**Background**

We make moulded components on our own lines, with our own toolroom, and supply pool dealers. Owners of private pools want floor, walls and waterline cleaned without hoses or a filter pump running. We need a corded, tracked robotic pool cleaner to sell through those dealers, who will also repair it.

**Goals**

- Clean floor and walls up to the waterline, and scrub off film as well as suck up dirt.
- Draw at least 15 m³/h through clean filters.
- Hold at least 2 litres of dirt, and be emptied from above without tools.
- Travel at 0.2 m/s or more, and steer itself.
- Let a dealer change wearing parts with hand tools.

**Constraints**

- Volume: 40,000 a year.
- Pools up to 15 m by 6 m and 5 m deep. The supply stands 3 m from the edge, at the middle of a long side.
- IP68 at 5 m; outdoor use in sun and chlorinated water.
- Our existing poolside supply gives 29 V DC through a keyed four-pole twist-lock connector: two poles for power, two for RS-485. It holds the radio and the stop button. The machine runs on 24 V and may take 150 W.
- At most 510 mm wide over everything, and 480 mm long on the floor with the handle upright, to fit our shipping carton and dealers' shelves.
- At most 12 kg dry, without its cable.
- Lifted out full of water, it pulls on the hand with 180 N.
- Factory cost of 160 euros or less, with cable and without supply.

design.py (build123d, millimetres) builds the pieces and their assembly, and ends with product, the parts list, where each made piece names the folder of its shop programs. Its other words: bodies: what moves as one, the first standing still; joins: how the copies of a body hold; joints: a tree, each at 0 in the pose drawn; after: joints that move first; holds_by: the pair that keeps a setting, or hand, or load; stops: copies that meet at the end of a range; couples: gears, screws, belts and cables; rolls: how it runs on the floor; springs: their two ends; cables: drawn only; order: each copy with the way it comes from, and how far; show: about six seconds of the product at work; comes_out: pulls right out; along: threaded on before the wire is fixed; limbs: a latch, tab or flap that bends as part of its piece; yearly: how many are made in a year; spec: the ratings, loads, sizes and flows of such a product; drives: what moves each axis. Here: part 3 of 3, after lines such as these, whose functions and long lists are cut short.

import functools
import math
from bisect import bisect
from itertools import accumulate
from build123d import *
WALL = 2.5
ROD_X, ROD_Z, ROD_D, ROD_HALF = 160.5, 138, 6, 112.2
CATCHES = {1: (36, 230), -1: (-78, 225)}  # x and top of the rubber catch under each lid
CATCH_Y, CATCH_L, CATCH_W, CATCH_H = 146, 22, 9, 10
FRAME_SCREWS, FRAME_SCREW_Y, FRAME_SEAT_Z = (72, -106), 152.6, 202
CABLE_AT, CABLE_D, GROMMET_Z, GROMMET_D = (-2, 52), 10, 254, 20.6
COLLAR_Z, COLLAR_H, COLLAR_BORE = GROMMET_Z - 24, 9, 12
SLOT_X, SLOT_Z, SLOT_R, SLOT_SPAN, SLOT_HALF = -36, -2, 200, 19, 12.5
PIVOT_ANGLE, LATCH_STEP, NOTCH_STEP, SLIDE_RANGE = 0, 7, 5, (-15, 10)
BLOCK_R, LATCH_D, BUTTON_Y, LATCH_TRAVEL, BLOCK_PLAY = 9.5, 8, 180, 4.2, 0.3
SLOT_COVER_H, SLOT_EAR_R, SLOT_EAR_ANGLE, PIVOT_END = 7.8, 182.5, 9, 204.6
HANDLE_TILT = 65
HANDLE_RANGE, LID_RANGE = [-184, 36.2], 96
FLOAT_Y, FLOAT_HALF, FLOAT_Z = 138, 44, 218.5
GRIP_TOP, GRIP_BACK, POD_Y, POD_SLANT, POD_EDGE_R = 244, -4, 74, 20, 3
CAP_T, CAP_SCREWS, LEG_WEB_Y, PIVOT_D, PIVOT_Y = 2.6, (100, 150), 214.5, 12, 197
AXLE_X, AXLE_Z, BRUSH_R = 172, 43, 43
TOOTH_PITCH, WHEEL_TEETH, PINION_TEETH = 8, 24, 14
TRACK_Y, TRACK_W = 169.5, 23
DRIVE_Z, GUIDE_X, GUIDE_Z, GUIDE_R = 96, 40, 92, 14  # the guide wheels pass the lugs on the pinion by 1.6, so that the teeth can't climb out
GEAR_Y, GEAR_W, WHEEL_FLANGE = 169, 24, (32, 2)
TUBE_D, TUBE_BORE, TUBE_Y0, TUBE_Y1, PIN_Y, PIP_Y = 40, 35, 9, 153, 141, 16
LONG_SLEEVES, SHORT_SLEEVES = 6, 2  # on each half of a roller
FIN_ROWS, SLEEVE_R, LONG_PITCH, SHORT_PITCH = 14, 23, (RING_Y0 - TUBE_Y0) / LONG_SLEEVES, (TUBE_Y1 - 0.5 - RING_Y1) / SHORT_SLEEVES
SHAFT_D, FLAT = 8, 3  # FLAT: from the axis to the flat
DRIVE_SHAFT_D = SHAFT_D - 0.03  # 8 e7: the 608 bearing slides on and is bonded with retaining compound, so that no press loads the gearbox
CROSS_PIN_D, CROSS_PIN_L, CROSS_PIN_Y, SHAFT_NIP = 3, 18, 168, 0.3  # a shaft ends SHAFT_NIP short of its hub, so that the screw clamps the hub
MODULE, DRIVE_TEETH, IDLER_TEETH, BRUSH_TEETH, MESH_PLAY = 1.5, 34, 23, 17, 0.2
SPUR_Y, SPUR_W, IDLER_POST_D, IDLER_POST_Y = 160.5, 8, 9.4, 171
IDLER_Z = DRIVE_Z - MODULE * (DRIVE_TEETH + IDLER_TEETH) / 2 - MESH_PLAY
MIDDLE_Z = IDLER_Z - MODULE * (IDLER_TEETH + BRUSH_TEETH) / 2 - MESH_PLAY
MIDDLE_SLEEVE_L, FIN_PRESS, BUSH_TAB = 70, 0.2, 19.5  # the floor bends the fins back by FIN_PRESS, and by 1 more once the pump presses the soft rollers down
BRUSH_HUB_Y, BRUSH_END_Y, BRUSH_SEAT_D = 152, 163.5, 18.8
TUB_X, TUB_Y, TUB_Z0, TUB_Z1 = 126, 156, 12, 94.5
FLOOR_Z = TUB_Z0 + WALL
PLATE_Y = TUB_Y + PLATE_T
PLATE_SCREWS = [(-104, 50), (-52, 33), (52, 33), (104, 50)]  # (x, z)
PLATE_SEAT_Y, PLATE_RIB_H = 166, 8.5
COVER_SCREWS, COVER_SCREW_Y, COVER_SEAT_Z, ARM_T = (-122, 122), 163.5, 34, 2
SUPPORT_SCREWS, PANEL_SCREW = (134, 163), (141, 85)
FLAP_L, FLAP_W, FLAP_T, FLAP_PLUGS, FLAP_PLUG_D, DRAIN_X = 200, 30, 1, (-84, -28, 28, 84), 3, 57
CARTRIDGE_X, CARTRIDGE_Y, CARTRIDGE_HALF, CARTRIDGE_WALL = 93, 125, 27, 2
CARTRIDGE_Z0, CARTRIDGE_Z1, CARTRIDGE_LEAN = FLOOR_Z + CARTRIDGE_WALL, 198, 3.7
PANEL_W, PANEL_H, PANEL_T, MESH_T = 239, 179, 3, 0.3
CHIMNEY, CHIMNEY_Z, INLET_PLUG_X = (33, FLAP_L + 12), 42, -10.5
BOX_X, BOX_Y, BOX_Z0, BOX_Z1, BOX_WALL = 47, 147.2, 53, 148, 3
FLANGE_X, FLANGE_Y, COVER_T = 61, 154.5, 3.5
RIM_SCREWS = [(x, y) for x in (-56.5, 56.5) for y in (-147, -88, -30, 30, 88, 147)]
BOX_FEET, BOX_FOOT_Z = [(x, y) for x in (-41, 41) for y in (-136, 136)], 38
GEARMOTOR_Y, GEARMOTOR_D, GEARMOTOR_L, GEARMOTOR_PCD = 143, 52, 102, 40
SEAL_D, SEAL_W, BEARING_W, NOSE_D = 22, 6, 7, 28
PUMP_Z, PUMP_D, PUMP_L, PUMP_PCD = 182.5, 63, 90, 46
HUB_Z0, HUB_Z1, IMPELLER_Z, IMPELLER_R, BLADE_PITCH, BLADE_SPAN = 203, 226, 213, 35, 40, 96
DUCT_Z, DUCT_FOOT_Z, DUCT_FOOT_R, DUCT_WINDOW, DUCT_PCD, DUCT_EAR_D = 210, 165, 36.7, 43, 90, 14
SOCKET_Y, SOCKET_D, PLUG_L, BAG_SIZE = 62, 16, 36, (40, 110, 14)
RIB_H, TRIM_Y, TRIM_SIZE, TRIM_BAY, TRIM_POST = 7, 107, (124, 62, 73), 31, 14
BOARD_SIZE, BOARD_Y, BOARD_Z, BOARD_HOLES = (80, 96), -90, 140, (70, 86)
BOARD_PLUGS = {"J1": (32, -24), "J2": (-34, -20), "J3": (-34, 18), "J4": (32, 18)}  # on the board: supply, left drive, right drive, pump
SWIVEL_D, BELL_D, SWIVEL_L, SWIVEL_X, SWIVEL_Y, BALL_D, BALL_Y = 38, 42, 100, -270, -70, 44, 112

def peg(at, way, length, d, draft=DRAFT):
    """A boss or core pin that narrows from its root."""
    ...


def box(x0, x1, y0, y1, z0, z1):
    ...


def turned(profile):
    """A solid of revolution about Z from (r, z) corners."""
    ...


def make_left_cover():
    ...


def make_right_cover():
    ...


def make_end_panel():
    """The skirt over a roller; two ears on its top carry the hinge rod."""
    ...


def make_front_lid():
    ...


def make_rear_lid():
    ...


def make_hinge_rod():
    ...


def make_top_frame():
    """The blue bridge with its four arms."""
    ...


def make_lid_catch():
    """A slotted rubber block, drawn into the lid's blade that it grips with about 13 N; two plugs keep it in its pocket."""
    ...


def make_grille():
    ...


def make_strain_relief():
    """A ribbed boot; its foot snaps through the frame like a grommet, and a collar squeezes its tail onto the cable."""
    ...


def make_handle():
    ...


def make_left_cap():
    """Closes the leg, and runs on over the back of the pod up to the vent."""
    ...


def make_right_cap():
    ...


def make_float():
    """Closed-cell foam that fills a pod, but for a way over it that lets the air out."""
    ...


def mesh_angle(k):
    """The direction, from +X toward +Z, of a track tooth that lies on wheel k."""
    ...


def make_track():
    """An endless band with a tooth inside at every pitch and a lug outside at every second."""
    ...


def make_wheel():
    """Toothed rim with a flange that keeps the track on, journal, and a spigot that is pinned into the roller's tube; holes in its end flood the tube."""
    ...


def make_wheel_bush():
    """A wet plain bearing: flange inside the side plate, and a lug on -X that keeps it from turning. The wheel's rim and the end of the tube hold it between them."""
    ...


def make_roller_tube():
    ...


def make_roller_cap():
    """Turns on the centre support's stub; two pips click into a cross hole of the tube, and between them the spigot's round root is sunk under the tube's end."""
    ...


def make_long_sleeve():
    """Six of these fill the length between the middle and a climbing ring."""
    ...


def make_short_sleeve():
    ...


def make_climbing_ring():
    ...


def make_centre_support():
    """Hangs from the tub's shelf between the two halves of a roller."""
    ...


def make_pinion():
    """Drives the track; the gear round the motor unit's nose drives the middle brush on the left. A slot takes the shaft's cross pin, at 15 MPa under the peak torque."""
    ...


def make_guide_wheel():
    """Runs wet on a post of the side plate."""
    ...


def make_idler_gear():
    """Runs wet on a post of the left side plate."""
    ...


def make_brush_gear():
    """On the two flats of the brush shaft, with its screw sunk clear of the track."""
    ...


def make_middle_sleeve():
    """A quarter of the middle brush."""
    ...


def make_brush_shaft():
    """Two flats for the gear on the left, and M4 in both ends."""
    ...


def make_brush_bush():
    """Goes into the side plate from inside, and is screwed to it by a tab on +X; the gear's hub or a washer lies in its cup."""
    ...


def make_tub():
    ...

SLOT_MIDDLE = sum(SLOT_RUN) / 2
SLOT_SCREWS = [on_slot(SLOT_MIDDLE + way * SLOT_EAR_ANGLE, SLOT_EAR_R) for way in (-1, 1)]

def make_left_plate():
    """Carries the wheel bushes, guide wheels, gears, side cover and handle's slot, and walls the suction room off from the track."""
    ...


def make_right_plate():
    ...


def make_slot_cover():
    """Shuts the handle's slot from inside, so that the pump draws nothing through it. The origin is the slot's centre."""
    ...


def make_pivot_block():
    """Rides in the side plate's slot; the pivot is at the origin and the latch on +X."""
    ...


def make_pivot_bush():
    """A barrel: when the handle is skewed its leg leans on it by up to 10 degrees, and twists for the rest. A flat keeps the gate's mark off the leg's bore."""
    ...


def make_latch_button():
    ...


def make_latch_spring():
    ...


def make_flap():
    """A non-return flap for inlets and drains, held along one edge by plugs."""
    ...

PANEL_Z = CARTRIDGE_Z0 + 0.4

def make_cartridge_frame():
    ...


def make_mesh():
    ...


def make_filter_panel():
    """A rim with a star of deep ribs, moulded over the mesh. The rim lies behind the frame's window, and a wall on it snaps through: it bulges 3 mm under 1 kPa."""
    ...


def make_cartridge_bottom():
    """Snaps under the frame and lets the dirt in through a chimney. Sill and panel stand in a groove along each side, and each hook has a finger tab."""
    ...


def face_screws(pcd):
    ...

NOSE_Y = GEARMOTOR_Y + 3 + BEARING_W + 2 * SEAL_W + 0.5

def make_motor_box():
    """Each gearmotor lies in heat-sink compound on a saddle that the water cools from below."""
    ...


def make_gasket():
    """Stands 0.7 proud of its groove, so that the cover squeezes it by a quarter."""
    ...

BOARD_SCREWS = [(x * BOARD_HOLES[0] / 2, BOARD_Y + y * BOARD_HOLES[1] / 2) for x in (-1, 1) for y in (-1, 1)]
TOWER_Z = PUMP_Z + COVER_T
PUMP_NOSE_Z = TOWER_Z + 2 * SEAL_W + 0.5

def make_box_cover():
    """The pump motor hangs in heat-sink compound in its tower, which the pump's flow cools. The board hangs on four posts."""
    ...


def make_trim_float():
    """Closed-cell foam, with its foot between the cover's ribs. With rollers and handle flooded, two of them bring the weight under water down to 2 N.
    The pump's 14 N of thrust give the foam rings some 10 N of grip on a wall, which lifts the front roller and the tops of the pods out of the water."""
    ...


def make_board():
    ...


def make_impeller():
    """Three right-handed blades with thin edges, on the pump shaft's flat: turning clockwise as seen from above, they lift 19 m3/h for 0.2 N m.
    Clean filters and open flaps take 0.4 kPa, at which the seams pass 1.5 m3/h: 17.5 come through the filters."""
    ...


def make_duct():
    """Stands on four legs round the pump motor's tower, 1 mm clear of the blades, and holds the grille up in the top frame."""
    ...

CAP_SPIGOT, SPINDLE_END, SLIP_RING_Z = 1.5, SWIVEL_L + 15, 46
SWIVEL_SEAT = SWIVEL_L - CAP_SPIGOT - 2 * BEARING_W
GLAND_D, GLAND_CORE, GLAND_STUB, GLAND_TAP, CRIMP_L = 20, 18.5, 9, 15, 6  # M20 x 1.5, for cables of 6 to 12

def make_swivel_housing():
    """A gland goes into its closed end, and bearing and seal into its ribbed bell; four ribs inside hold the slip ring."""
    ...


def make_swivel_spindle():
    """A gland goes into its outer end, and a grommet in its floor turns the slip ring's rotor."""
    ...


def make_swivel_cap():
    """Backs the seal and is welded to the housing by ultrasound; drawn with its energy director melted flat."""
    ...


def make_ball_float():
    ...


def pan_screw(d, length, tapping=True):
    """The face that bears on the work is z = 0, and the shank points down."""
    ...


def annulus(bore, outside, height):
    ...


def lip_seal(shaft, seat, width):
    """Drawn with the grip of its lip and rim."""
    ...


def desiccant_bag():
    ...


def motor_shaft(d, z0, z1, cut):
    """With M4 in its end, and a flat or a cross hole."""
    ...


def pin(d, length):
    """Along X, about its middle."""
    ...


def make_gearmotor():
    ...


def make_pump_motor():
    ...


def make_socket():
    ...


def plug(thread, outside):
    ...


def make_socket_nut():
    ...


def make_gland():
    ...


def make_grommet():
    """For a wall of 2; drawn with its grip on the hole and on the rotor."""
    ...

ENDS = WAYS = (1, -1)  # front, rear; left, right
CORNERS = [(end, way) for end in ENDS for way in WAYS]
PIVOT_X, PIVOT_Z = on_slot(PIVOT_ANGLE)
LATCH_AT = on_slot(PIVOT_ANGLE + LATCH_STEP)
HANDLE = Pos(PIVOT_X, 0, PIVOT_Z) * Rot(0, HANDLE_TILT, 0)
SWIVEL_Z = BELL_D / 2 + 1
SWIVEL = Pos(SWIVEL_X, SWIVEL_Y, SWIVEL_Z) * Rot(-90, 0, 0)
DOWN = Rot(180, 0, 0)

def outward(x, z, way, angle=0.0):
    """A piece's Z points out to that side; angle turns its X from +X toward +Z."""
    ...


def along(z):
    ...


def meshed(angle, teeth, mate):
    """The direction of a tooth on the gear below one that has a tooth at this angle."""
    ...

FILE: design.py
ROLLERS = [outward(end * AXLE_X, AXLE_Z, way, mesh_angle(0 if end > 0 else 4)) for end, way in CORNERS]
DRIVES = [outward(0, DRIVE_Z, way, mesh_angle(2)) for way in WAYS]
GEARMOTORS = [outward(0, DRIVE_Z, way) for way in WAYS]
IDLER_ANGLE = meshed(mesh_angle(2), DRIVE_TEETH, IDLER_TEETH)
IDLER = outward(0, IDLER_Z, 1, IDLER_ANGLE)
MIDDLE = outward(0, MIDDLE_Z, 1, meshed(IDLER_ANGLE, IDLER_TEETH, BRUSH_TEETH))
SHAFT_ENDS = [*[place * along(GEAR_Y + GEAR_W) for place in DRIVES], MIDDLE * along(BRUSH_END_Y + SHAFT_NIP), MIDDLE * DOWN * along(BRUSH_HUB_Y), along(HUB_Z1)]
RIDERS = [outward(PIVOT_X, PIVOT_Z, way, -PIVOT_ANGLE - LATCH_STEP / 2) for way in WAYS]
LATCHES = [outward(*LATCH_AT, way) for way in WAYS]
TURNED = [Rot(0, 0, 0), Rot(0, 0, 180)]
CARTRIDGES = [turn * Pos(CARTRIDGE_X, 0, 0) for turn in TURNED]
PANELS = [place * turn * Pos(CARTRIDGE_HALF - CARTRIDGE_WALL - 0.03, 0, PANEL_Z) * Rot(0, -CARTRIDGE_LEAN, 0) * Plane.YZ.location * along(-PANEL_T) for place in CARTRIDGES for turn in TURNED]
GLANDS = [SWIVEL * DOWN, SWIVEL * along(SPINDLE_END)]
TRIMS = [Pos(0, way * TRIM_Y, BOX_Z1 + COVER_T) for way in WAYS]
SUPPLY_PLUG_Y = SWIVEL_Y - 75

if __name__ == "__main__":
    screw, long_screw, short_screw, m4 = pan_screw(4.2, 13), pan_screw(4.2, 25), pan_screw(3.5, 9.5), pan_screw(4, 10, False)
    cap_screw, washer, wide_washer = pan_screw(3.5, 13), annulus(4.3, 12, 1), annulus(4.3, 16, 1)

    def copies(piece, places):
        return [place * piece for place in places]

    assembly = Compound(children=[
        make_tub(),  # Tub-1
        make_left_plate(),  # Left side plate-1
        make_right_plate(),  # Right side plate-1
        make_left_cover(),  # Left side cover-1
        make_right_cover(),  # Right side cover-1
        make_top_frame(),  # Top frame-1
        make_front_lid(),  # Front lid-1
        make_rear_lid(),  # Rear lid-1
        make_grille(),  # Outlet grille-1
        make_duct(),  # Pump duct-1
        Pos(*CABLE_AT) * make_strain_relief(),  # Strain relief-1
        Pos(*CABLE_AT, COLLAR_Z) * annulus(COLLAR_BORE, 24, COLLAR_H),  # Cable collar-1
        *copies(make_end_panel(), TURNED),  # End panel
        *copies(make_hinge_rod(), [outward(end * ROD_X, ROD_Z, 1) for end in ENDS]),  # Hinge rod
        *copies(make_lid_catch(), [Pos(CATCHES[end][0], way * CATCH_Y, CATCHES[end][1] - CATCH_H) for end, way in CORNERS]),  # Lid catch
        *copies(make_flap(), [turn * Pos(-DRAIN_X, 0, TUB_Z0) for turn in TURNED] + [place * Pos(INLET_PLUG_X, 0, CHIMNEY_Z) * DOWN for place in CARTRIDGES]),  # Valve flap
        HANDLE * make_handle(),  # Handle-1
        HANDLE * make_left_cap(),  # Left handle cap-1
        HANDLE * make_right_cap(),  # Right handle cap-1
        *copies(make_float(), [HANDLE * Pos(0, way * FLOAT_Y, 0) for way in WAYS]),  # Foam float
        *copies(make_pivot_block(), RIDERS),  # Pivot block
        *copies(make_slot_cover(), [outward(SLOT_X, SLOT_Z, way, 90 - SLOT_MIDDLE) for way in WAYS]),  # Slot cover
        *copies(make_pivot_bush(), RIDERS),  # Pivot bush
        *copies(turned([(0, TUB_Y), (7, TUB_Y), (7, PLATE_Y), (LATCH_D / 2, PLATE_Y), (LATCH_D / 2, BUTTON_Y + 7), (0, BUTTON_Y + 7)]), LATCHES),  # Latch pin
        *copies(make_latch_button(), LATCHES),  # Latch button
        *copies(make_latch_spring(), [place * along(PLATE_Y + 3) for place in LATCHES]),  # Latch spring
        *copies(make_track(), [Pos(0, y, 0) * Rot(90, 0, 0) for y in (TRACK_Y + TRACK_W, -TRACK_Y)]),  # Track
        *copies(make_wheel(), ROLLERS),  # Track wheel
        *copies(make_wheel_bush(), [outward(end * AXLE_X, AXLE_Z, way, 90 - 90 * end) for end, way in CORNERS]),  # Wheel bush
        *copies(make_roller_tube(), ROLLERS),  # Roller tube
        *copies(make_roller_cap(), ROLLERS),  # Roller cap
        *copies(pin(4, TUBE_D), [place * along(PIN_Y) for place in ROLLERS]),  # Roller pin
        *copies(make_long_sleeve(), [place * along(k * LONG_PITCH) for k in reversed(range(LONG_SLEEVES)) for place in ROLLERS]),  # Long brush sleeve
        *copies(make_short_sleeve(), [place * along(k * SHORT_PITCH) for k in reversed(range(SHORT_SLEEVES)) for place in ROLLERS]),  # Short brush sleeve
        *copies(make_climbing_ring(), ROLLERS),  # Climbing ring
        *copies(make_centre_support(), TURNED),  # Centre support
        *copies(make_pinion(), DRIVES),  # Track pinion
        *copies(pin(CROSS_PIN_D, CROSS_PIN_L), [place * along(CROSS_PIN_Y) for place in DRIVES]),  # Drive pin
        *copies(make_guide_wheel(), [outward(end * GUIDE_X, GUIDE_Z, way) for end, way in CORNERS]),  # Guide wheel
        IDLER * make_idler_gear(),  # Idler gear-1
        MIDDLE * make_brush_gear(),  # Brush gear-1
        MIDDLE * make_brush_shaft(),  # Brush shaft-1
        *copies(make_middle_sleeve(), [MIDDLE * along(k * MIDDLE_SLEEVE_L) * Rot(0, 0, 22.5 * k) for k in range(-2, 2)]),  # Middle brush sleeve
        *copies(make_brush_bush(), [outward(0, MIDDLE_Z, way) for way in WAYS]),  # Brush bush
        *copies(make_cartridge_frame(), CARTRIDGES),  # Cartridge frame
        *copies(make_cartridge_bottom(), CARTRIDGES),  # Cartridge bottom
        *copies(make_filter_panel(), PANELS),  # Filter panel
        *copies(make_mesh(), PANELS),  # Filter mesh
        make_motor_box(),  # Motor box-1
        make_box_cover(),  # Motor box cover-1
        along(BOX_Z1 - 2.3) * make_gasket(),  # Cover gasket-1
        Pos(0, BOARD_Y, BOARD_Z) * DOWN * make_board(),  # Control board-1
        *copies(make_trim_float(), TRIMS),  # Trim float
        make_impeller(),  # Impeller-1
        *copies(make_gearmotor(), GEARMOTORS),  # Drive gearmotor
        *copies(motor_shaft(DRIVE_SHAFT_D, GEARMOTOR_Y - 30, GEAR_Y + GEAR_W - SHAFT_NIP, peg((-SHAFT_D, 0, CROSS_PIN_Y), (1, 0, 0), 2 * SHAFT_D, CROSS_PIN_D, 0)), DRIVES),  # Gearmotor shaft
        make_pump_motor(),  # Pump motor-1
        motor_shaft(SHAFT_D, PUMP_Z - 30, HUB_Z1 - 3, box(FLAT, SHAFT_D, -SHAFT_D, SHAFT_D, HUB_Z0 - 0.5, HUB_Z1)),  # Pump motor shaft-1
        *copies(annulus(12.6, SEAL_D, BEARING_W), [place * along(GEARMOTOR_Y + 3) for place in DRIVES]),  # Drive bearing outer ring
        *copies(annulus(SHAFT_D, 12.5, BEARING_W), [place * along(GEARMOTOR_Y + 3) for place in DRIVES]),  # Drive bearing inner ring
        *copies(lip_seal(SHAFT_D, SEAL_D, SEAL_W), [place * along(top - k * (SEAL_W + 0.5) - SEAL_W) for place, top in [*zip(DRIVES, (NOSE_Y, NOSE_Y)), (Pos(), PUMP_NOSE_Z)] for k in (1, 0)]),  # Shaft seal
        Pos(0, SOCKET_Y, BOX_Z1 + COVER_T) * make_socket(),  # Cable socket-1
        Pos(0, SOCKET_Y, BOX_Z1 - 8) * make_socket_nut(),  # Socket nut-1
        Pos(0, SOCKET_Y, BOX_Z1 + COVER_T) * plug(SOCKET_D, 20),  # Cable plug-1
        along(BOX_Z0 + BOX_WALL) * desiccant_bag(),  # Desiccant bag-1
        SWIVEL * make_swivel_housing(),  # Swivel housing-1
        SWIVEL * make_swivel_cap(),  # Swivel cap-1
        SWIVEL * make_swivel_spindle(),  # Swivel spindle-1
        SWIVEL * along(SWIVEL_SEAT) * annulus(28.9, 37, BEARING_W),  # Swivel bearing outer ring-1
        SWIVEL * along(SWIVEL_SEAT) * annulus(25, 28.8, BEARING_W),  # Swivel bearing inner ring-1
        SWIVEL * along(SWIVEL_SEAT + BEARING_W) * lip_seal(25, 37, BEARING_W),  # Swivel seal-1
        SWIVEL * along(SWIVEL_SEAT - 2) * make_grommet(),  # Rotor grommet-1
        SWIVEL * along(SLIP_RING_Z) * turned([(0, 0), (11, 0), (11, 28), (3.93, 28), (3.93, 6), (0, 6)]),  # Slip ring stator-1
        SWIVEL * along(SLIP_RING_Z + 6) * annulus(4, 7.8, 36),  # Slip ring rotor-1
        *copies(make_gland(), GLANDS),  # Swivel gland
        *copies(annulus(CABLE_D, 14, CRIMP_L), [place * along(-GLAND_STUB - CRIMP_L) for place in GLANDS]),  # Crimp ring
        Pos(SWIVEL_X, BALL_Y, SWIVEL_Z) * Rot(-90, 0, 0) * make_ball_float(),  # Ball float-1
        Pos(SWIVEL_X, SUPPLY_PLUG_Y - PLUG_L, 14) * Rot(-90, 0, 0) * plug(20, 28),  # Supply plug-1
        *copies(screw, [outward(x, z, way) * along(PLATE_SEAT_Y + WALL) for way in WAYS for x, z in PLATE_SCREWS]),  # Plate screw
        *copies(screw, [Pos(x, way * COVER_SCREW_Y, COVER_SEAT_Z - ARM_T - 0.08) * DOWN for way in WAYS for x in COVER_SCREWS]),  # Side cover screw
        *copies(screw, [Pos(x, way * FRAME_SCREW_Y, FRAME_SEAT_Z + WALL) for x in FRAME_SCREWS for way in WAYS]),  # Frame screw
        *copies(screw, [Pos(end * PANEL_SCREW[0], way * PANEL_SCREW[1], TUB_Z1 + WALL) for end, way in CORNERS]),  # Panel screw
        *copies(screw, [Pos(end * x, 0, TUB_Z1) for end in ENDS for x in SUPPORT_SCREWS]),  # Support screw
        *copies(screw, [Pos(x, y, BOX_Z1 + COVER_T) for x, y in RIM_SCREWS]),  # Rim screw
        *copies(screw, [Pos(x, y, BOX_FOOT_Z - WALL) * DOWN for x, y in BOX_FEET]),  # Mounting screw
        *copies(screw, [place * along(TUB_Y - BLOCK_PLAY - 1.5) * DOWN for place in RIDERS]),  # Block screw
        *copies(annulus(4.3, 20, 1.5), [place * along(TUB_Y - BLOCK_PLAY - 1.5) for place in RIDERS]),  # Block washer
        *copies(long_screw, [place * along(PIVOT_END + 1) for place in RIDERS]),  # Pivot screw
        *copies(wide_washer, [place * along(PIVOT_END) for place in RIDERS]),  # Pivot washer
        *copies(wide_washer, [place * along(TRIM_POST) for place in TRIMS]),  # Float washer
        *copies(screw, [place * along(TRIM_POST + 1) for place in TRIMS]),  # Float screw
        *copies(short_screw, [outward(x, z, way) * along(TUB_Y - WALL) * DOWN for way in WAYS for x, z in SLOT_SCREWS]),  # Slot cover screw
        *copies(short_screw, [outward(BUSH_TAB, MIDDLE_Z, way) * along(TUB_Y - WALL) * DOWN for way in WAYS]),  # Bush screw
        IDLER * along(IDLER_POST_Y + 1) * screw,  # Idler screw-1
        IDLER * along(IDLER_POST_Y) * washer,  # Idler washer-1
        *copies(cap_screw, [HANDLE * outward(0, z, way) * along(LEG_WEB_Y) * DOWN for way in WAYS for z in CAP_SCREWS]),  # Cap screw
        *copies(screw, [Pos(x, y, DUCT_FOOT_Z + WALL) for x, y in face_screws(DUCT_PCD)]),  # Duct screw
        *copies(short_screw, [Pos(x, y, BOARD_Z - 1.6) * DOWN for x, y in BOARD_SCREWS]),  # Board screw
        *copies(m4, [place * Pos(x, y, BOX_Y) for place in GEARMOTORS for x, y in face_screws(GEARMOTOR_PCD)] + [Pos(x, y, TOWER_Z) for x, y in face_screws(PUMP_PCD)]),  # Motor screw, sealed and thread locked
        *copies(m4, [place * along(1) for place in SHAFT_ENDS]),  # Shaft screw, thread locked
        *copies(washer, SHAFT_ENDS),  # Shaft washer
    ])


def named(piece, *numbers):
    return [f"{piece}-{n}" for n in numbers]


def moulded(folder, material, finish):
    return {"folder": folder, "material": material, "finish": finish}


def tapped(z, depth, spots=((0, 0),), d=4, pitch=0.7, male=False):
    return [{"male": male, "d": d, "pitch": pitch, "from": [x, y, z], "to": [x, y, z - depth]} for x, y in spots]


def put(names, way=None, travel=None, **more):
    return {"put": [names] if isinstance(names, str) else names, **({"from": list(way), "travel": travel} if way else {}), **more}


def hinge(name, x, z, on="frame", y=0, **more):
    return {"name": name, "type": "hinge", "on": on, "moves": name, "at": [x, y, z], "axis": [0, 1, 0], **more}


BLACK, BLUE, GREY, PALE, WHITE = "#121214 plastic", "#0a8fe0 plastic", "#3a3b3e plastic", "#b9bbbe plastic", "#ecebe6 plastic"
UP, BELOW = (0, 0, 1), (0, 0, -1)
MOTOR_SCREW, SHAFT_SCREW = "Motor screw, sealed and thread locked", "Shaft screw, thread locked"
GEARMOTOR = "brushed DC motor 52 mm, 24 V 20 W, geared 35:1 to 90 rpm, with Hall encoder, thermal cut-out, suppression capacitors and a hard-chromed, ground shaft"
PUMP_MOTOR = "brushed DC motor 63 mm, 24 V 75 W, 2800 rpm, two ball bearings, Hall encoder, thermal cut-out, suppression capacitors and a hard-chromed, ground shaft"
SLIP_RING = "capsule slip ring 22 mm, 4 ways, 10 A"
SIDE_NAMES = {1: "left", -1: "right"}
ROLLER_NAMES = [f"{'front' if end > 0 else 'rear'} {SIDE_NAMES[way]} roller" for end, way in CORNERS]
GUIDE_NAMES = [name.replace("roller", "guide") for name in ROLLER_NAMES]


def on_tube(n):
    """What is pushed onto a roller's tube, from the outside in."""
    return [*named("Short brush sleeve", *range(n, 4 * SHORT_SLEEVES + 1, 4)), f"Climbing ring-{n}", *named("Long brush sleeve", *range(n, 4 * LONG_SLEEVES + 1, 4)), f"Roller cap-{n}"]


def roller_steps(n):
    """Half a roller with its bush, built aside."""
    end, way = CORNERS[n - 1]
    across = ROLLERS[n - 1].x_axis.direction
    return {"group": f"half {n}", "steps": [put(f"Track wheel-{n}"), put(f"Wheel bush-{n}", (0, -way, 0), 45), put(f"Roller tube-{n}", (0, -way, 0), 30), put(f"Roller pin-{n}", tuple(across), 50),
                                            *[put(copy, (0, -way, 0), 160) for copy in on_tube(n)]]}


def cartridge_steps(n):
    steps = [put(f"Cartridge frame-{n}")]
    for k in (2 * n - 1, 2 * n):
        steps += [put(f"@panel {k}", path=[list(-5 * PANELS[k - 1].z_axis.direction), list(-200 * PANELS[k - 1].y_axis.direction)])]
    return [*[{"group": f"panel {k}", "steps": [put(f"Filter panel-{k}"), put(f"Filter mesh-{k}", tuple(-PANELS[k - 1].z_axis.direction), 10)]} for k in (2 * n - 1, 2 * n)],
            {"group": f"bottom {n}", "steps": [put(f"Cartridge bottom-{n}"), put(f"Valve flap-{n + 2}", UP, 20)]},
            {"group": f"cartridge {n}", "steps": steps + [put(f"@bottom {n}", BELOW, 40)]}, put(f"@cartridge {n}", UP, 320)]


def for_sides(steps):
    return [step for n, way in enumerate(WAYS, 1) for step in steps(n, way, (0, way, 0), (0, -way, 0))]


# A track comes off with its side cover, a roller after both tracks, and the cable with the top frame; board and pump then lift out with the box cover, once slot covers and pivot blocks are off.
# The cable is threaded through the top frame and its strain relief before its plug is screwed on.
ORDER = [
    {"group": "box cover", "steps": [
        put("Motor box cover-1"), put(["Pump motor-1", "Pump motor shaft-1"], BELOW, 90), put(named(MOTOR_SCREW, *range(9, 13)), UP, 50), put("Shaft seal-5", UP, 50), put("Shaft seal-6", UP, 50),
        put("Cable socket-1", UP, 80), put("Socket nut-1", BELOW, 70), put("Control board-1", BELOW, 60), put(named("Board screw", 1, 2, 3, 4), BELOW, 60)]},
    {"group": "motor unit", "steps": [
        put("Motor box-1"), put("Desiccant bag-1", UP, 110),
        *for_sides(lambda n, way, out, inward: [
            put([f"Drive gearmotor-{n}", f"Gearmotor shaft-{n}"], path=[[0, -way * 54, 0], [0, 0, 110]]), put(named(MOTOR_SCREW, *range(4 * n - 3, 4 * n + 1)), out, 60),
            put([f"Drive bearing outer ring-{n}", f"Drive bearing inner ring-{n}"], out, 55), put(f"Shaft seal-{2 * n - 1}", out, 50), put(f"Shaft seal-{2 * n}", out, 50),
            put(f"Drive pin-{n}", tuple(DRIVES[n - 1].x_axis.direction), 30)]),
        put("Cover gasket-1", UP, 20), put("@box cover", UP, 80), put(named("Rim screw", *range(1, 13)), UP, 90),
        put("Impeller-1", UP, 30), put("Shaft washer-5", UP, 10), put(f"{SHAFT_SCREW}-5", UP, 20),
        put("Pump duct-1", UP, 90), put(named("Duct screw", 1, 2, 3, 4), UP, 100)]},
    {"group": "middle brush", "steps": [put("Brush shaft-1"), *[put(f"Middle brush sleeve-{n}", (0, way, 0), 210) for n, way in ((2, -1), (1, -1), (3, 1), (4, 1))]]},
    put("Tub-1"), put(named("Valve flap", 1, 2), BELOW, 11),
    put("@motor unit", UP, 80), put(named("Mounting screw", 1, 2, 3, 4), BELOW, 45), put("@middle brush", BELOW, 55),
    *for_sides(lambda n, way, out, inward: [
        {"group": f"rider {n}", "steps": [put(f"Pivot block-{n}"), put(f"Latch pin-{n}", inward, 40), put(f"Latch spring-{n}", out, 45), put(f"Latch button-{n}", out, 25)]},
        {"group": f"plate {n}", "steps": [put(f"{SIDE_NAMES[way].title()} side plate-1"), put(f"Brush bush-{n}", inward, 30), put(f"Bush screw-{n}", inward, 30), put(f"@rider {n}", out, 55),
                                          put(f"Block washer-{n}", inward, 20), put(f"Block screw-{n}", inward, 30),
                                          put(f"Slot cover-{n}", inward, 20), put(named("Slot cover screw", 2 * n - 1, 2 * n), inward, 30)]},
        put(f"@plate {n}", out, 60), put(named("Plate screw", *range(4 * n - 3, 4 * n + 1)), out, 60),
        put([f"Track pinion-{n}", f"Guide wheel-{n}", f"Guide wheel-{n + 2}"], out, 45)]),
    *[put(copy, (0, 1, 0), 45) for copy in ("Idler gear-1", "Idler washer-1", "Idler screw-1", "Brush gear-1")],
    *for_sides(lambda n, way, out, inward: [put(named("Shaft washer", n, n + 2), out, 45), put(named(SHAFT_SCREW, n, n + 2), out, 45)]),
    *[step for n, end in enumerate(ENDS, 1) for step in (
        roller_steps(2 * n - 1), roller_steps(2 * n),
        {"group": f"roller {n}", "steps": [put(f"Centre support-{n}"), put(f"@half {2 * n - 1}", (0, 1, 0), 30), put(f"@half {2 * n}", (0, -1, 0), 30)]},
        put(f"@roller {n}", (end, 0, 0), 100), put(named("Support screw", 2 * n - 1, 2 * n), UP, 160),
        put(f"End panel-{n}", UP, 170), put(named("Panel screw", 2 * n - 1, 2 * n), UP, 170), put(f"Hinge rod-{n}", (0, 1, 0), 340))],
    put("Track-1", (0, 1, 0), 45), put("Track-2", (0, -1, 0), 45),
    put("Cable plug-1", UP, 110), put(named("Trim float", 1, 2), UP, 110), put(named("Float washer", 1, 2), UP, 100), put(named("Float screw", 1, 2), UP, 110), put("Outlet grille-1", UP, 20),
    {"group": "top", "steps": [put("Top frame-1"), put(named("Lid catch", 1, 2, 3, 4), UP, 50), put("Strain relief-1", UP, 40)]},
    put("@top", UP, 120), put(named("Frame screw", 1, 2, 3, 4), UP, 120), put("Cable collar-1", path=[[0, 0, -12], [CARTRIDGE_X, 0, 0], [0, 0, 100]]),
    *for_sides(lambda n, way, out, inward: [put(f"{SIDE_NAMES[way].title()} side cover-1", out, 110), put(named("Side cover screw", 2 * n - 1, 2 * n), BELOW, 50)]),
    *cartridge_steps(1), *cartridge_steps(2), put("Front lid-1", UP, 190), put("Rear lid-1", UP, 190),
    put("Handle-1", tuple(HANDLE.z_axis.direction), 300),
    *for_sides(lambda n, way, out, inward: [put(f"Pivot bush-{n}", out, 45), put(f"Pivot washer-{n}", out, 45), put(f"Pivot screw-{n}", out, 60),
                                            put(f"Foam float-{n}", out, 150), put(f"{SIDE_NAMES[way].title()} handle cap-1", out, 40),
                                            put(named("Cap screw", 2 * n - 1, 2 * n), path=[[0, -way * 16, 0], list(-120 * HANDLE.x_axis.direction)])]),
    {"group": "spindle", "steps": [put("Swivel spindle-1"), put("Rotor grommet-1", (0, -1, 0), 10), put(["Swivel bearing outer ring-1", "Swivel bearing inner ring-1"], (0, 1, 0), 40)]},
    {"group": "swivel", "steps": [put("Swivel housing-1"), put(["Slip ring stator-1", "Slip ring rotor-1"], (0, 1, 0), 70), put("@spindle", (0, 1, 0), 30), put("Swivel seal-1", (0, 1, 0), 40),
                                  put("Swivel cap-1", (0, 1, 0), 40), *[put(f"{piece}-{n}", (0, way, 0), 25) for n, way in ((1, -1), (2, 1)) for piece in ("Crimp ring", "Swivel gland")]]},
    put("@swivel", (-1, 0, 0), 60), put(["Ball float-1", "Supply plug-1"], (-1, 0, 0), 60),
]

# Electrics. One rail: 24 V, 5.5 A at most, from the poolside supply, which gives 29 V for the loss in the cable, holds the radio, and stops the robot by its button.
#   supply plug - floating cable, 2 x 1.5 mm2 and a twisted pair - slip ring - cable plug and socket - J1 - Q2, which blocks swapped poles - F1 (5 A, pump) and F2 (3.15 A, the rest)
#   the pair carries RS-485 to U9, which bears the 1.2 V that the return core drops
#   left gearmotor and its Hall encoder: J2, bridge U3 (DRV8871, held to 2.4 A); right gearmotor: J3, bridge U4; 1.2 A each at their rated torque
#   pump motor and its Hall encoder: J4, switch Q1 with a shunt that tells a full filter; 3.4 A at work, and comparator U10 ends each pulse at 9.6 A
#   peak torques come only at a start or stall, where the pulses are short: all three together would then take 6.2 A from the rail,
#   so a shunt behind Q2 tells U5 the total current, and U5 throttles the pump at 5.5 A
#   5 V for the encoders from U1, and 3.3 V for controller U5, motion sensor U6 and U9 from U2, 70 mA in all
MAIN_END = SWIVEL_Y + SPINDLE_END - GLAND_STUB - CRIMP_L
MOTOR_BACK = GEARMOTOR_Y - GEARMOTOR_L


def lead(plug, finish, *way):
    """A bundle inside the motor box, from a plug under the board."""
    x, y = BOARD_PLUGS[plug]
    return {"d": 4, "finish": finish, "through": [["frame", [x, BOARD_Y - y, BOARD_Z - 3], BELOW], ["frame", [x, BOARD_Y - y, BOARD_Z - 14], BELOW], *[["frame", at, heading] for at, heading in way]]}

CABLES = [
    lead("J1", "red plastic", ([37, -40, 104], [0, 1, 0]), ([37, 25, 112], [0, 1, 0.3]), ([22, SOCKET_Y - 4, 128], [-1, 0.4, 0.15]), ([5, SOCKET_Y, BOX_Z1 + COVER_T - 17], [-1, 0, 0.6])),
    lead("J2", "black plastic", ([-36, -40, 92], [0, 1, -0.5]), ([-22, 5, 82], [0.5, 1, 0]), ([-8, MOTOR_BACK, DRIVE_Z - 10], [0, 1, 0])),
    lead("J3", "black plastic", ([-35, -75, 80], [0, 1, -0.3]), ([-30, -22, 76], [0.3, 1, 0]), ([-12, -4, 77], [1, 0, 0.2]), ([4, -22, 84], [0, -1, 0.1]), ([4, -MOTOR_BACK, DRIVE_Z - 10], [0, -1, 0])),
    lead("J4", "red plastic", ([35, -75, 84], [0, 1, -0.5]), ([28, -22, 75], [-0.3, 1, 0]), ([18, 8, PUMP_Z - PUMP_L], UP)),
    # The floating cable is 18.3 m long; only its first metre and its far end are drawn
    {"d": CABLE_D, "finish": "#1550c8 plastic", "through": [
        ["frame", [0, SOCKET_Y, BOX_Z1 + COVER_T + PLUG_L], UP], ["frame", [*CABLE_AT, COLLAR_Z], UP], ["frame", [*CABLE_AT, GROMMET_Z + 55], UP], ["frame", [*CABLE_AT, 420], UP],
        ["frame", [-120, 120, 520], [-1, 0.6, 0]], ["frame", [SWIVEL_X, 215, 200], BELOW], ["frame", [SWIVEL_X, 215, 95], BELOW], ["frame", [SWIVEL_X, BALL_Y + 30, SWIVEL_Z], [0, -1, 0]],
        ["swivel", [SWIVEL_X, MAIN_END, SWIVEL_Z], [0, -1, 0]]]},
    {"d": 3.6, "finish": "red plastic", "through": [["swivel", [SWIVEL_X, MAIN_END, SWIVEL_Z], [0, -1, 0]], ["swivel", [SWIVEL_X, SWIVEL_Y + SLIP_RING_Z + 42, SWIVEL_Z], [0, -1, 0]]]},
    {"d": CABLE_D, "finish": "#1550c8 plastic", "through": [
        ["frame", [SWIVEL_X, SWIVEL_Y + SLIP_RING_Z, SWIVEL_Z], [0, -1, 0]], ["frame", [SWIVEL_X, SWIVEL_Y - 28, SWIVEL_Z], [0, -1, 0]], ["frame", [SWIVEL_X, SUPPLY_PLUG_Y, 14], [0, -1, 0]]]},
]

product = {
    "name": "Corded tracked robotic pool cleaner",
    "yearly": 40000,
    "pieces": {
        "Tub": moulded("tub", "ABS", GREY),
        "Left side plate": moulded("left_plate", "ASA", GREY),  # the sun reaches the rims of the handle's slots, which carry the lift
        "Right side plate": moulded("right_plate", "ASA", GREY),
        "Left side cover": moulded("left_cover", "ASA", BLACK),
        "Right side cover": moulded("right_cover", "ASA", BLACK),
        "Top frame": moulded("top_frame", "ASA", BLUE),
        "Front lid": moulded("front_lid", "ASA", BLACK),
        "Rear lid": moulded("rear_lid", "ASA", BLACK),
        "Outlet grille": moulded("grille", "ASA", BLUE),
        "Pump duct": moulded("duct", "ABS", GREY),
        "Strain relief": moulded("strain_relief", "TPE", "black rubber"),
        "Cable collar": {"bought": "two-piece cable clamp collar 12 x 24 x 9, PA6 with A4 screws", "material": "PA6", "finish": BLACK, "grams": 6},  # takes a pull on the cable to the top frame
        "End panel": moulded("end_panel", "ASA", BLACK),
        "Hinge rod": {"folder": "hinge_rod", "material": "stainless steel 316", "finish": "chrome"},
        "Lid catch": moulded("lid_catch", "rubber EPDM", "black rubber"),
        "Valve flap": moulded("flap", "rubber EPDM", "black rubber"),
        "Handle": moulded("handle", "ASA", BLACK),
        "Left handle cap": moulded("left_cap", "ASA", BLUE),
        "Right handle cap": moulded("right_cap", "ASA", BLUE),
        "Foam float": moulded("float", "foam", WHITE),
        "Pivot block": moulded("pivot_block", "acetal (POM)", BLACK),
        "Slot cover": moulded("slot_cover", "ABS", GREY),
        "Pivot bush": moulded("pivot_bush", "acetal (POM)", BLACK),
        "Latch pin": {"bought": "headed pin 8 x 28 with a knurled end, A4", "material": "stainless steel 316", "grams": 15},
        "Latch button": moulded("latch_button", "acetal (POM)", GREY),
        "Latch spring": {"folder": "latch_spring", "material": "stainless steel 304"},
        "Track": moulded("track", "TPU", PALE),
        "Track wheel": moulded("wheel", "PP-GF30", PALE),
        "Wheel bush": moulded("wheel_bush", "acetal (POM)", WHITE),
        "Roller tube": {"folder": "roller_tube", "material": "PVC", "finish": PALE},
        "Roller cap": moulded("roller_cap", "acetal (POM)", PALE),
        "Roller pin": {"bought": "grooved pin ISO 8740 4 x 40, A4", "material": "stainless steel 316", "grams": 4},
        "Long brush sleeve": moulded("long_sleeve", "TPE", PALE),  # TPE stands for the soft PVC of all sleeves
        "Short brush sleeve": moulded("short_sleeve", "TPE", PALE),
        "Climbing ring": moulded("climbing_ring", "foam", WHITE),
        "Centre support": moulded("centre_support", "PP-GF30", PALE),
        "Track pinion": moulded("pinion", "acetal (POM)", WHITE),
        "Drive pin": {"bought": "grooved pin ISO 8740 3 x 18, A4", "material": "stainless steel 316", "grams": 1},
        "Guide wheel": moulded("guide_wheel", "acetal (POM)", WHITE),
        "Idler gear": moulded("idler_gear", "acetal (POM)", WHITE),
        "Brush gear": moulded("brush_gear", "acetal (POM)", WHITE),
        "Brush shaft": {"folder": "brush_shaft", "material": "stainless steel 316", "threads": tapped(BRUSH_END_Y, 11) + tapped(-BRUSH_HUB_Y, -11)},
        "Middle brush sleeve": moulded("middle_sleeve", "TPE", PALE),
        "Brush bush": moulded("brush_bush", "acetal (POM)", WHITE),
        "Cartridge frame": moulded("cartridge_frame", "PP", WHITE),
        "Cartridge bottom": moulded("cartridge_bottom", "PP", WHITE),
        "Filter panel": moulded("filter_panel", "PP", BLACK),
        "Filter mesh": {"folder": "mesh", "material": "fabric", "finish": "#e4e2ea plastic"},
        "Motor box": moulded("motor_box", "PP-GF30", BLACK),
        "Motor box cover": moulded("box_cover", "PP-GF30", BLACK),
        "Cover gasket": moulded("gasket", "rubber EPDM", "black rubber"),
        "Trim float": moulded("trim_float", "foam", WHITE),
        "Control board": {"folder": "board", "material": "FR4"},
        "Impeller": moulded("impeller", "PA6-GF30", "#e8dcae plastic"),
        "Drive gearmotor": {"bought": GEARMOTOR, "finish": "zinc steel", "grams": 880, "threads": tapped(GEARMOTOR_Y, 8, face_screws(GEARMOTOR_PCD))},
        "Gearmotor shaft": {"bought": GEARMOTOR, "material": "stainless steel 316", "grams": 30, "threads": tapped(GEAR_Y + GEAR_W - SHAFT_NIP, 12)},
        "Pump motor": {"bought": PUMP_MOTOR, "finish": "blackened steel", "grams": 1120, "threads": tapped(PUMP_Z, 8, face_screws(PUMP_PCD))},
        "Pump motor shaft": {"bought": PUMP_MOTOR, "material": "stainless steel 316", "grams": 27, "threads": tapped(HUB_Z1 - 3, 12)},
        "Drive bearing outer ring": {"bought": "BEARING 608"},
        "Drive bearing inner ring": {"bought": "BEARING 608"},
        "Shaft seal": {"bought": "pressure-rated rotary lip seal 8 x 22 x 6, FKM, 3 bar at 3000 rpm, with a dust lip and a stainless spring, greased", "material": "rubber FKM", "finish": "black rubber", "grams": 4},
        "Cable socket": {"bought": "IP68 bulkhead socket M16 with face seal, 4 poles, 10 A, keyed", "finish": BLACK, "material": "PA6", "grams": 14,
                         "threads": tapped(0, 17, d=SOCKET_D, pitch=1.5, male=True) + tapped(14, 10.5, d=SOCKET_D, pitch=1.5, male=True)},
        "Socket nut": {"bought": "ISO4035 M16x1.5"},
        "Cable plug": {"bought": "IP68 moulded cable plug with M16 ring nut, 4 poles, 10 A, keyed", "finish": WHITE, "material": "PA6", "grams": 16, "threads": tapped(14, 9.5, d=SOCKET_D, pitch=1.5)},
        "Desiccant bag": {"bought": "silica gel bag 30 g", "finish": "#c9a063 plastic", "grams": 30},
        "Swivel housing": {**moulded("swivel_housing", "ASA", WHITE), "threads": tapped(0, -11, d=GLAND_D, pitch=1.5)},
        "Swivel cap": moulded("swivel_cap", "ASA", WHITE),
        "Swivel spindle": {**moulded("swivel_spindle", "acetal (POM)", WHITE), "threads": tapped(SPINDLE_END, GLAND_TAP, d=GLAND_D, pitch=1.5)},
        "Swivel bearing outer ring": {"bought": "BEARING 6805"},
        "Swivel bearing inner ring": {"bought": "BEARING 6805"},
        "Swivel seal": {"bought": "rotary lip seal 25 x 37 x 7, FKM", "material": "rubber FKM", "finish": "black rubber", "grams": 7},
        "Rotor grommet": {"bought": "open grommet 7.5 x 10.5 for a wall of 2, EPDM", "material": "rubber EPDM", "finish": "black rubber", "grams": 0.4},
        "Slip ring stator": {"bought": SLIP_RING, "finish": BLACK, "grams": 18},
        "Slip ring rotor": {"bought": SLIP_RING, "finish": BLACK, "grams": 4},
        "Swivel gland": {"bought": "cable gland M20 x 1.5 for 6 to 12 mm, IP68, PA6, with an O-ring under its hexagon", "material": "PA6", "finish": WHITE, "grams": 11,
                         "threads": tapped(0, GLAND_STUB, d=GLAND_D, pitch=1.5, male=True)},
        "Crimp ring": {"bought": "cable crimp ring 10 x 14 x 6, A4", "material": "stainless steel 316", "grams": 3.5},  # on the jacket behind each gland, it takes a pull on the cable
        "Ball float": moulded("ball_float", "foam", "#1560e0 plastic"),
        "Supply plug": {"bought": "twist-lock cable plug, 4 poles, 24 V 10 A, keyed", "finish": BLACK, "material": "PA6", "grams": 25},
        MOTOR_SCREW: {"bought": "sealing pan head screw M4 x 10, A4, with an EPDM O-ring under its head and a locking patch", "material": "stainless steel 316", "grams": 2, "threads": tapped(0, 10, male=True)},
        **{name: {"bought": size, "material": "stainless steel 316"} for size, names in {
            "TAPPING 4.2x13": ["Plate screw", "Side cover screw", "Frame screw", "Panel screw", "Support screw", "Rim screw", "Mounting screw", "Block screw", "Float screw", "Duct screw", "Idler screw"],
            "TAPPING 4.2x25": ["Pivot screw"], "TAPPING 3.5x13": ["Cap screw"], "TAPPING 3.5x9.5": ["Board screw", "Slot cover screw", "Bush screw"],
            "ISO7045 M4x10": [SHAFT_SCREW], "large washer ISO 7093 4.3 x 12 x 1, A4": ["Shaft washer", "Idler washer"],
            "penny washer 4.3 x 16 x 1, A4": ["Pivot washer", "Float washer"], "penny washer 4.3 x 20 x 1.5, A4": ["Block washer"]}.items() for name in names},
    },
    "bodies": {
        "frame": ["Tub-1"],
        **{name: [f"Roller tube-{n}", f"Track wheel-{n}", f"Roller pin-{n}", *on_tube(n)] for n, name in enumerate(ROLLER_NAMES, 1)},
        **{name: [f"Guide wheel-{n}"] for n, name in enumerate(GUIDE_NAMES, 1)},
        **{f"{SIDE_NAMES[way]} drive": [f"{piece}-{n}" for piece in ("Gearmotor shaft", "Track pinion", "Drive pin", "Drive bearing inner ring", "Shaft washer", SHAFT_SCREW)] for n, way in enumerate(WAYS, 1)},
        "middle brush": ["Brush shaft-1", "Brush gear-1", *named("Middle brush sleeve", 1, 2, 3, 4), *named("Shaft washer", 3, 4), *named(SHAFT_SCREW, 3, 4)],
        "idler gear": ["Idler gear-1"],
        "impeller": ["Pump motor shaft-1", "Impeller-1", "Shaft washer-5", f"{SHAFT_SCREW}-5"],
        "handle slide": [f"{piece}-{n}" for piece in ("Pivot block", "Pivot bush", "Pivot washer", "Pivot screw", "Block screw", "Block washer", "Latch spring") for n in (1, 2)],
        "handle": ["Handle-1", "Left handle cap-1", "Right handle cap-1", *named("Foam float", 1, 2), *named("Cap screw", 1, 2, 3, 4)],
        "front lid": ["Front lid-1", "Hinge rod-1"],
        "rear lid": ["Rear lid-1", "Hinge rod-2"],
        **{f"{name} cartridge": [f"Cartridge frame-{n}", f"Cartridge bottom-{n}", f"Valve flap-{n + 2}", *named("Filter panel", 2 * n - 1, 2 * n), *named("Filter mesh", 2 * n - 1, 2 * n)]
           for n, name in ((1, "front"), (2, "rear"))},
        **{f"{SIDE_NAMES[way]} latch": [f"Latch pin-{n}", f"Latch button-{n}"] for n, way in enumerate(WAYS, 1)},
        "swivel": ["Swivel spindle-1", "Swivel bearing inner ring-1", "Slip ring rotor-1", "Rotor grommet-1", "Swivel gland-2", "Crimp ring-2"],
    },
    "joins": [
        *[[copy, f"Roller tube-{n}", "snap" if "cap" in copy else "press"] for n in (1, 2, 3, 4) for copy in (f"Roller pin-{n}", *on_tube(n))],
        *[[f"Wheel bush-{n}", f"{SIDE_NAMES[way].title()} side plate-1", "snap"] for n, (end, way) in enumerate(CORNERS, 1)],
        *[[f"Middle brush sleeve-{n}", "Brush shaft-1", "press"] for n in (1, 2, 3, 4)],
        *[[f"Foam float-{n}", "Handle-1", "press"] for n in (1, 2)],
        *[[f"Lid catch-{n}", "Top frame-1", "snap"] for n in (1, 2, 3, 4)],
        *[[f"Filter panel-{n}", f"Filter mesh-{n}", "overmould"] for n in (1, 2, 3, 4)],
        *[[f"Filter panel-{n}", f"Cartridge frame-{(n + 1) // 2}", "snap"] for n in (1, 2, 3, 4)],
        *[[f"Shaft seal-{n}", "Motor box-1" if n < 5 else "Motor box cover-1", "press"] for n in range(1, 7)],
        *[join for n, way in enumerate(WAYS, 1) for join in (
            [f"Latch button-{n}", f"Latch pin-{n}", "press"], [f"Valve flap-{n}", "Tub-1", "snap"],
            [f"Valve flap-{n + 2}", f"Cartridge bottom-{n}", "snap"], [f"Cartridge bottom-{n}", f"Cartridge frame-{n}", "snap"],
            [f"Drive bearing outer ring-{n}", "Motor box-1", "press"],
            [f"Drive bearing inner ring-{n}", f"Gearmotor shaft-{n}", "glue"],  # anaerobic retaining compound of medium strength, with activator, in the dry behind both seals
            [f"Drive pin-{n}", f"Gearmotor shaft-{n}", "press"], [f"{SIDE_NAMES[way].title()} side cover-1", f"{SIDE_NAMES[way].title()} side plate-1", "snap"])],
        ["Front lid-1", "Hinge rod-1", "snap"], ["Rear lid-1", "Hinge rod-2", "snap"], ["Strain relief-1", "Top frame-1", "snap"], ["Cable collar-1", "Strain relief-1", "clamp"],
        ["Swivel cap-1", "Swivel housing-1", "weld"], ["Slip ring stator-1", "Swivel housing-1", "press"], ["Slip ring rotor-1", "Rotor grommet-1", "press"], ["Rotor grommet-1", "Swivel spindle-1", "press"],
        ["Swivel bearing outer ring-1", "Swivel housing-1", "press"], ["Swivel bearing inner ring-1", "Swivel spindle-1", "press"], ["Swivel seal-1", "Swivel housing-1", "press"],
    ],
    "joints": [
        *[hinge(f"{SIDE_NAMES[way]} drive", 0, DRIVE_Z, y=way * GEAR_Y) for way in WAYS],
        *[hinge(name, end * AXLE_X, AXLE_Z, y=way * TUB_Y) for name, (end, way) in zip(ROLLER_NAMES, CORNERS)],
        *[hinge(name, end * GUIDE_X, GUIDE_Z, y=way * (GEAR_Y + GEAR_W / 2)) for name, (end, way) in zip(GUIDE_NAMES, CORNERS)],
        hinge("middle brush", 0, MIDDLE_Z), hinge("idler gear", 0, IDLER_Z, y=SPUR_Y + SPUR_W / 2),
        {"name": "impeller", "type": "hinge", "on": "frame", "moves": "impeller", "at": [0, 0, PUMP_Z], "axis": BELOW},
        # Each block latches in a notch of its own, which skews the handle by up to 12 degrees; here the two slide together
        hinge("handle slide", SLOT_X, SLOT_Z, range=list(SLIDE_RANGE), holds_by=["Latch pin-1", "Left side plate-1"], after={"left latch": LATCH_TRAVEL, "right latch": LATCH_TRAVEL}),
        hinge("handle", PIVOT_X, PIVOT_Z, on="handle slide", range=HANDLE_RANGE, holds_by="posed"),  # it swings freely, and under water its floats lift it
        hinge("front lid", ROD_X, ROD_Z, range=[0, LID_RANGE], holds_by=["Lid catch-1", "Front lid-1"], after={"handle": -HANDLE_TILT}),
        hinge("rear lid", -ROD_X, ROD_Z, range=[-LID_RANGE, 0], holds_by=["Lid catch-3", "Rear lid-1"]),
        {"name": "front cartridge", "type": "slide", "on": "frame", "moves": "front cartridge", "at": [CARTRIDGE_X, 0, FLOOR_Z], "axis": UP, "range": [0, 250], "comes_out": True, "holds_by": "hand",
         "after": {"handle": -HANDLE_TILT, "front lid": LID_RANGE}},
        {"name": "rear cartridge", "type": "slide", "on": "frame", "moves": "rear cartridge", "at": [-CARTRIDGE_X, 0, FLOOR_Z], "axis": UP, "range": [0, 250], "comes_out": True, "holds_by": "hand",
         "after": {"rear lid": -LID_RANGE}},
        *[{"name": f"{SIDE_NAMES[way]} latch", "type": "slide", "on": "handle slide", "moves": f"{SIDE_NAMES[way]} latch", "at": [LATCH_AT[0], way * BUTTON_Y, LATCH_AT[1]], "axis": [0, -way, 0],
           "range": [0, LATCH_TRAVEL]} for way in WAYS],
        hinge("swivel", SWIVEL_X, SWIVEL_Z, y=SWIVEL_Y + SWIVEL_SEAT),
    ],
    # The pump's suction opens the inlet flaps and shuts the drains; lifted out, the water does the reverse. Each bends along its width, here at its root
    "limbs": [{"name": f"{name} flap", "of": f"Valve flap-{n}", "box": [[3, -FLAP_L, -FLAP_T - 1], [FLAP_W, FLAP_L, 1]], "at": [end * x, 0, z], "axis": [0, end * way, 0], "range": [0, swing]}
              for n, (name, end, x, z, way, swing) in enumerate((
                  *[(f"{name} drain", end, 3 - DRAIN_X, TUB_Z0 - FLAP_T / 2, 1, 24) for name, end in (("rear", 1), ("front", -1))],
                  *[(f"{name} inlet", end, CARTRIDGE_X + INLET_PLUG_X + 3, CHIMNEY_Z + FLAP_T / 2, -1, 60) for name, end in (("front", 1), ("rear", -1))]), 1)],
    "stops": [
        *[{"joint": "handle slide", "at": at, "between": [copy, "Left side plate-1"]} for at, copy in zip(SLIDE_RANGE, ("Pivot block-1", "Latch pin-1"))],
        {"joint": "handle", "at": HANDLE_RANGE[0], "between": ["Handle-1", "Left side cover-1"]}, {"joint": "handle", "at": HANDLE_RANGE[1], "between": ["Handle-1", "End panel-1"]},
        *[{"joint": f"{SIDE_NAMES[way]} latch", "at": at, "between": [f"{piece}-{n}", f"Pivot block-{n}"]} for n, way in enumerate(WAYS, 1) for at, piece in ((0, "Latch pin"), (LATCH_TRAVEL, "Latch button"))],
        *[stop for n, name, end in ((1, "front", 1), (2, "rear", -1)) for stop in (
            {"joint": f"{name} cartridge", "at": 0, "between": [f"Cartridge bottom-{n}", "Tub-1"]},
            {"joint": f"{name} lid", "at": 0, "between": [f"{name.title()} lid-1", f"Lid catch-{2 * n - 1}"]},
            {"joint": f"{name} lid", "at": end * LID_RANGE, "between": [f"{name.title()} lid-1", f"End panel-{n}"]})],
    ],
    "couples": [
        *[{"follows": name, "drive": f"{SIDE_NAMES[way]} drive", "between": [f"Track wheel-{n}", f"Track pinion-{2 - n % 2}"], "belt": f"Track-{2 - n % 2}", "ratio": PINION_TEETH / WHEEL_TEETH}
          for n, (name, (end, way)) in enumerate(zip(ROLLER_NAMES, CORNERS), 1)],
        *[{"follows": name, "drive": f"{SIDE_NAMES[way]} drive", "between": [f"Guide wheel-{n}", f"Track pinion-{2 - n % 2}"], "belt": f"Track-{2 - n % 2}", "crossed": True}
          for n, (name, (end, way)) in enumerate(zip(GUIDE_NAMES, CORNERS), 1)],
        {"follows": "idler gear", "drive": "left drive", "between": ["Idler gear-1", "Track pinion-1"], "ratio": -DRIVE_TEETH / IDLER_TEETH},
        {"follows": "middle brush", "drive": "idler gear", "between": ["Brush gear-1", "Idler gear-1"], "ratio": -IDLER_TEETH / BRUSH_TEETH},
    ],
    "rolls": {"along": [1, 0, 0], "wheels": [[name, f"Climbing ring-{n}"] for n, name in enumerate(ROLLER_NAMES, 1)], "driven_by": ROLLER_NAMES[0]},
    "springs": [{"copy": f"Latch spring-{n}", "from": ["handle slide", [LATCH_AT[0], way * (PLATE_Y + 3), LATCH_AT[1]]], "to": [f"{SIDE_NAMES[way]} latch", [LATCH_AT[0], way * BUTTON_Y, LATCH_AT[1]]]}
                for n, way in enumerate(WAYS, 1)],
    "drives": [
        *[{"joint": f"{SIDE_NAMES[way]} drive", "by": [f"Drive gearmotor-{n}", f"Gearmotor shaft-{n}"], "rated": 1.5, "peak": 3, "speed": 540} for n, way in enumerate(WAYS, 1)],
        {"joint": "impeller", "by": ["Pump motor-1", "Pump motor shaft-1"], "rated": 0.25, "peak": 0.6, "speed": 16800},
    ],
    "cables": CABLES,
    "order": ORDER,
    "show": [
        {"move": {"left drive": 540, "right drive": 540, "impeller": 2160, "handle": -HANDLE_TILT - 15, "swivel": 90}, "seconds": 1.5, "steady": True},
        {"move": {"left drive": 0, "right drive": 0, "impeller": 4320, "swivel": 0}, "seconds": 1.5, "steady": True},
        {"move": {"handle": -HANDLE_TILT + 10}, "seconds": 0.4},
        {"move": {"front lid": LID_RANGE, "rear lid": -LID_RANGE}, "seconds": 0.8},
        {"move": {"front cartridge": 130, "rear cartridge": 110}, "seconds": 0.9},
        {"move": {"front cartridge": 0, "rear cartridge": 0}, "seconds": 0.6},
        {"move": {"front lid": 0, "rear lid": 0}, "seconds": 0.6},
        {"move": {"handle": 0}, "seconds": 0.4},
    ],
    "spec": {"grams": 10900, "volts": 24, "watts": 150, "ip": 68, "depth_m": 5, "use": "outdoor, wet", "rpm": 2800,
             "loads": [{"on": "Handle-1", "newtons": 180, "way": list(HANDLE.z_axis.direction), "at": list((HANDLE * Pos(12, 0, GRIP_TOP - 22)).position)}]},  # lifted out full of water
}
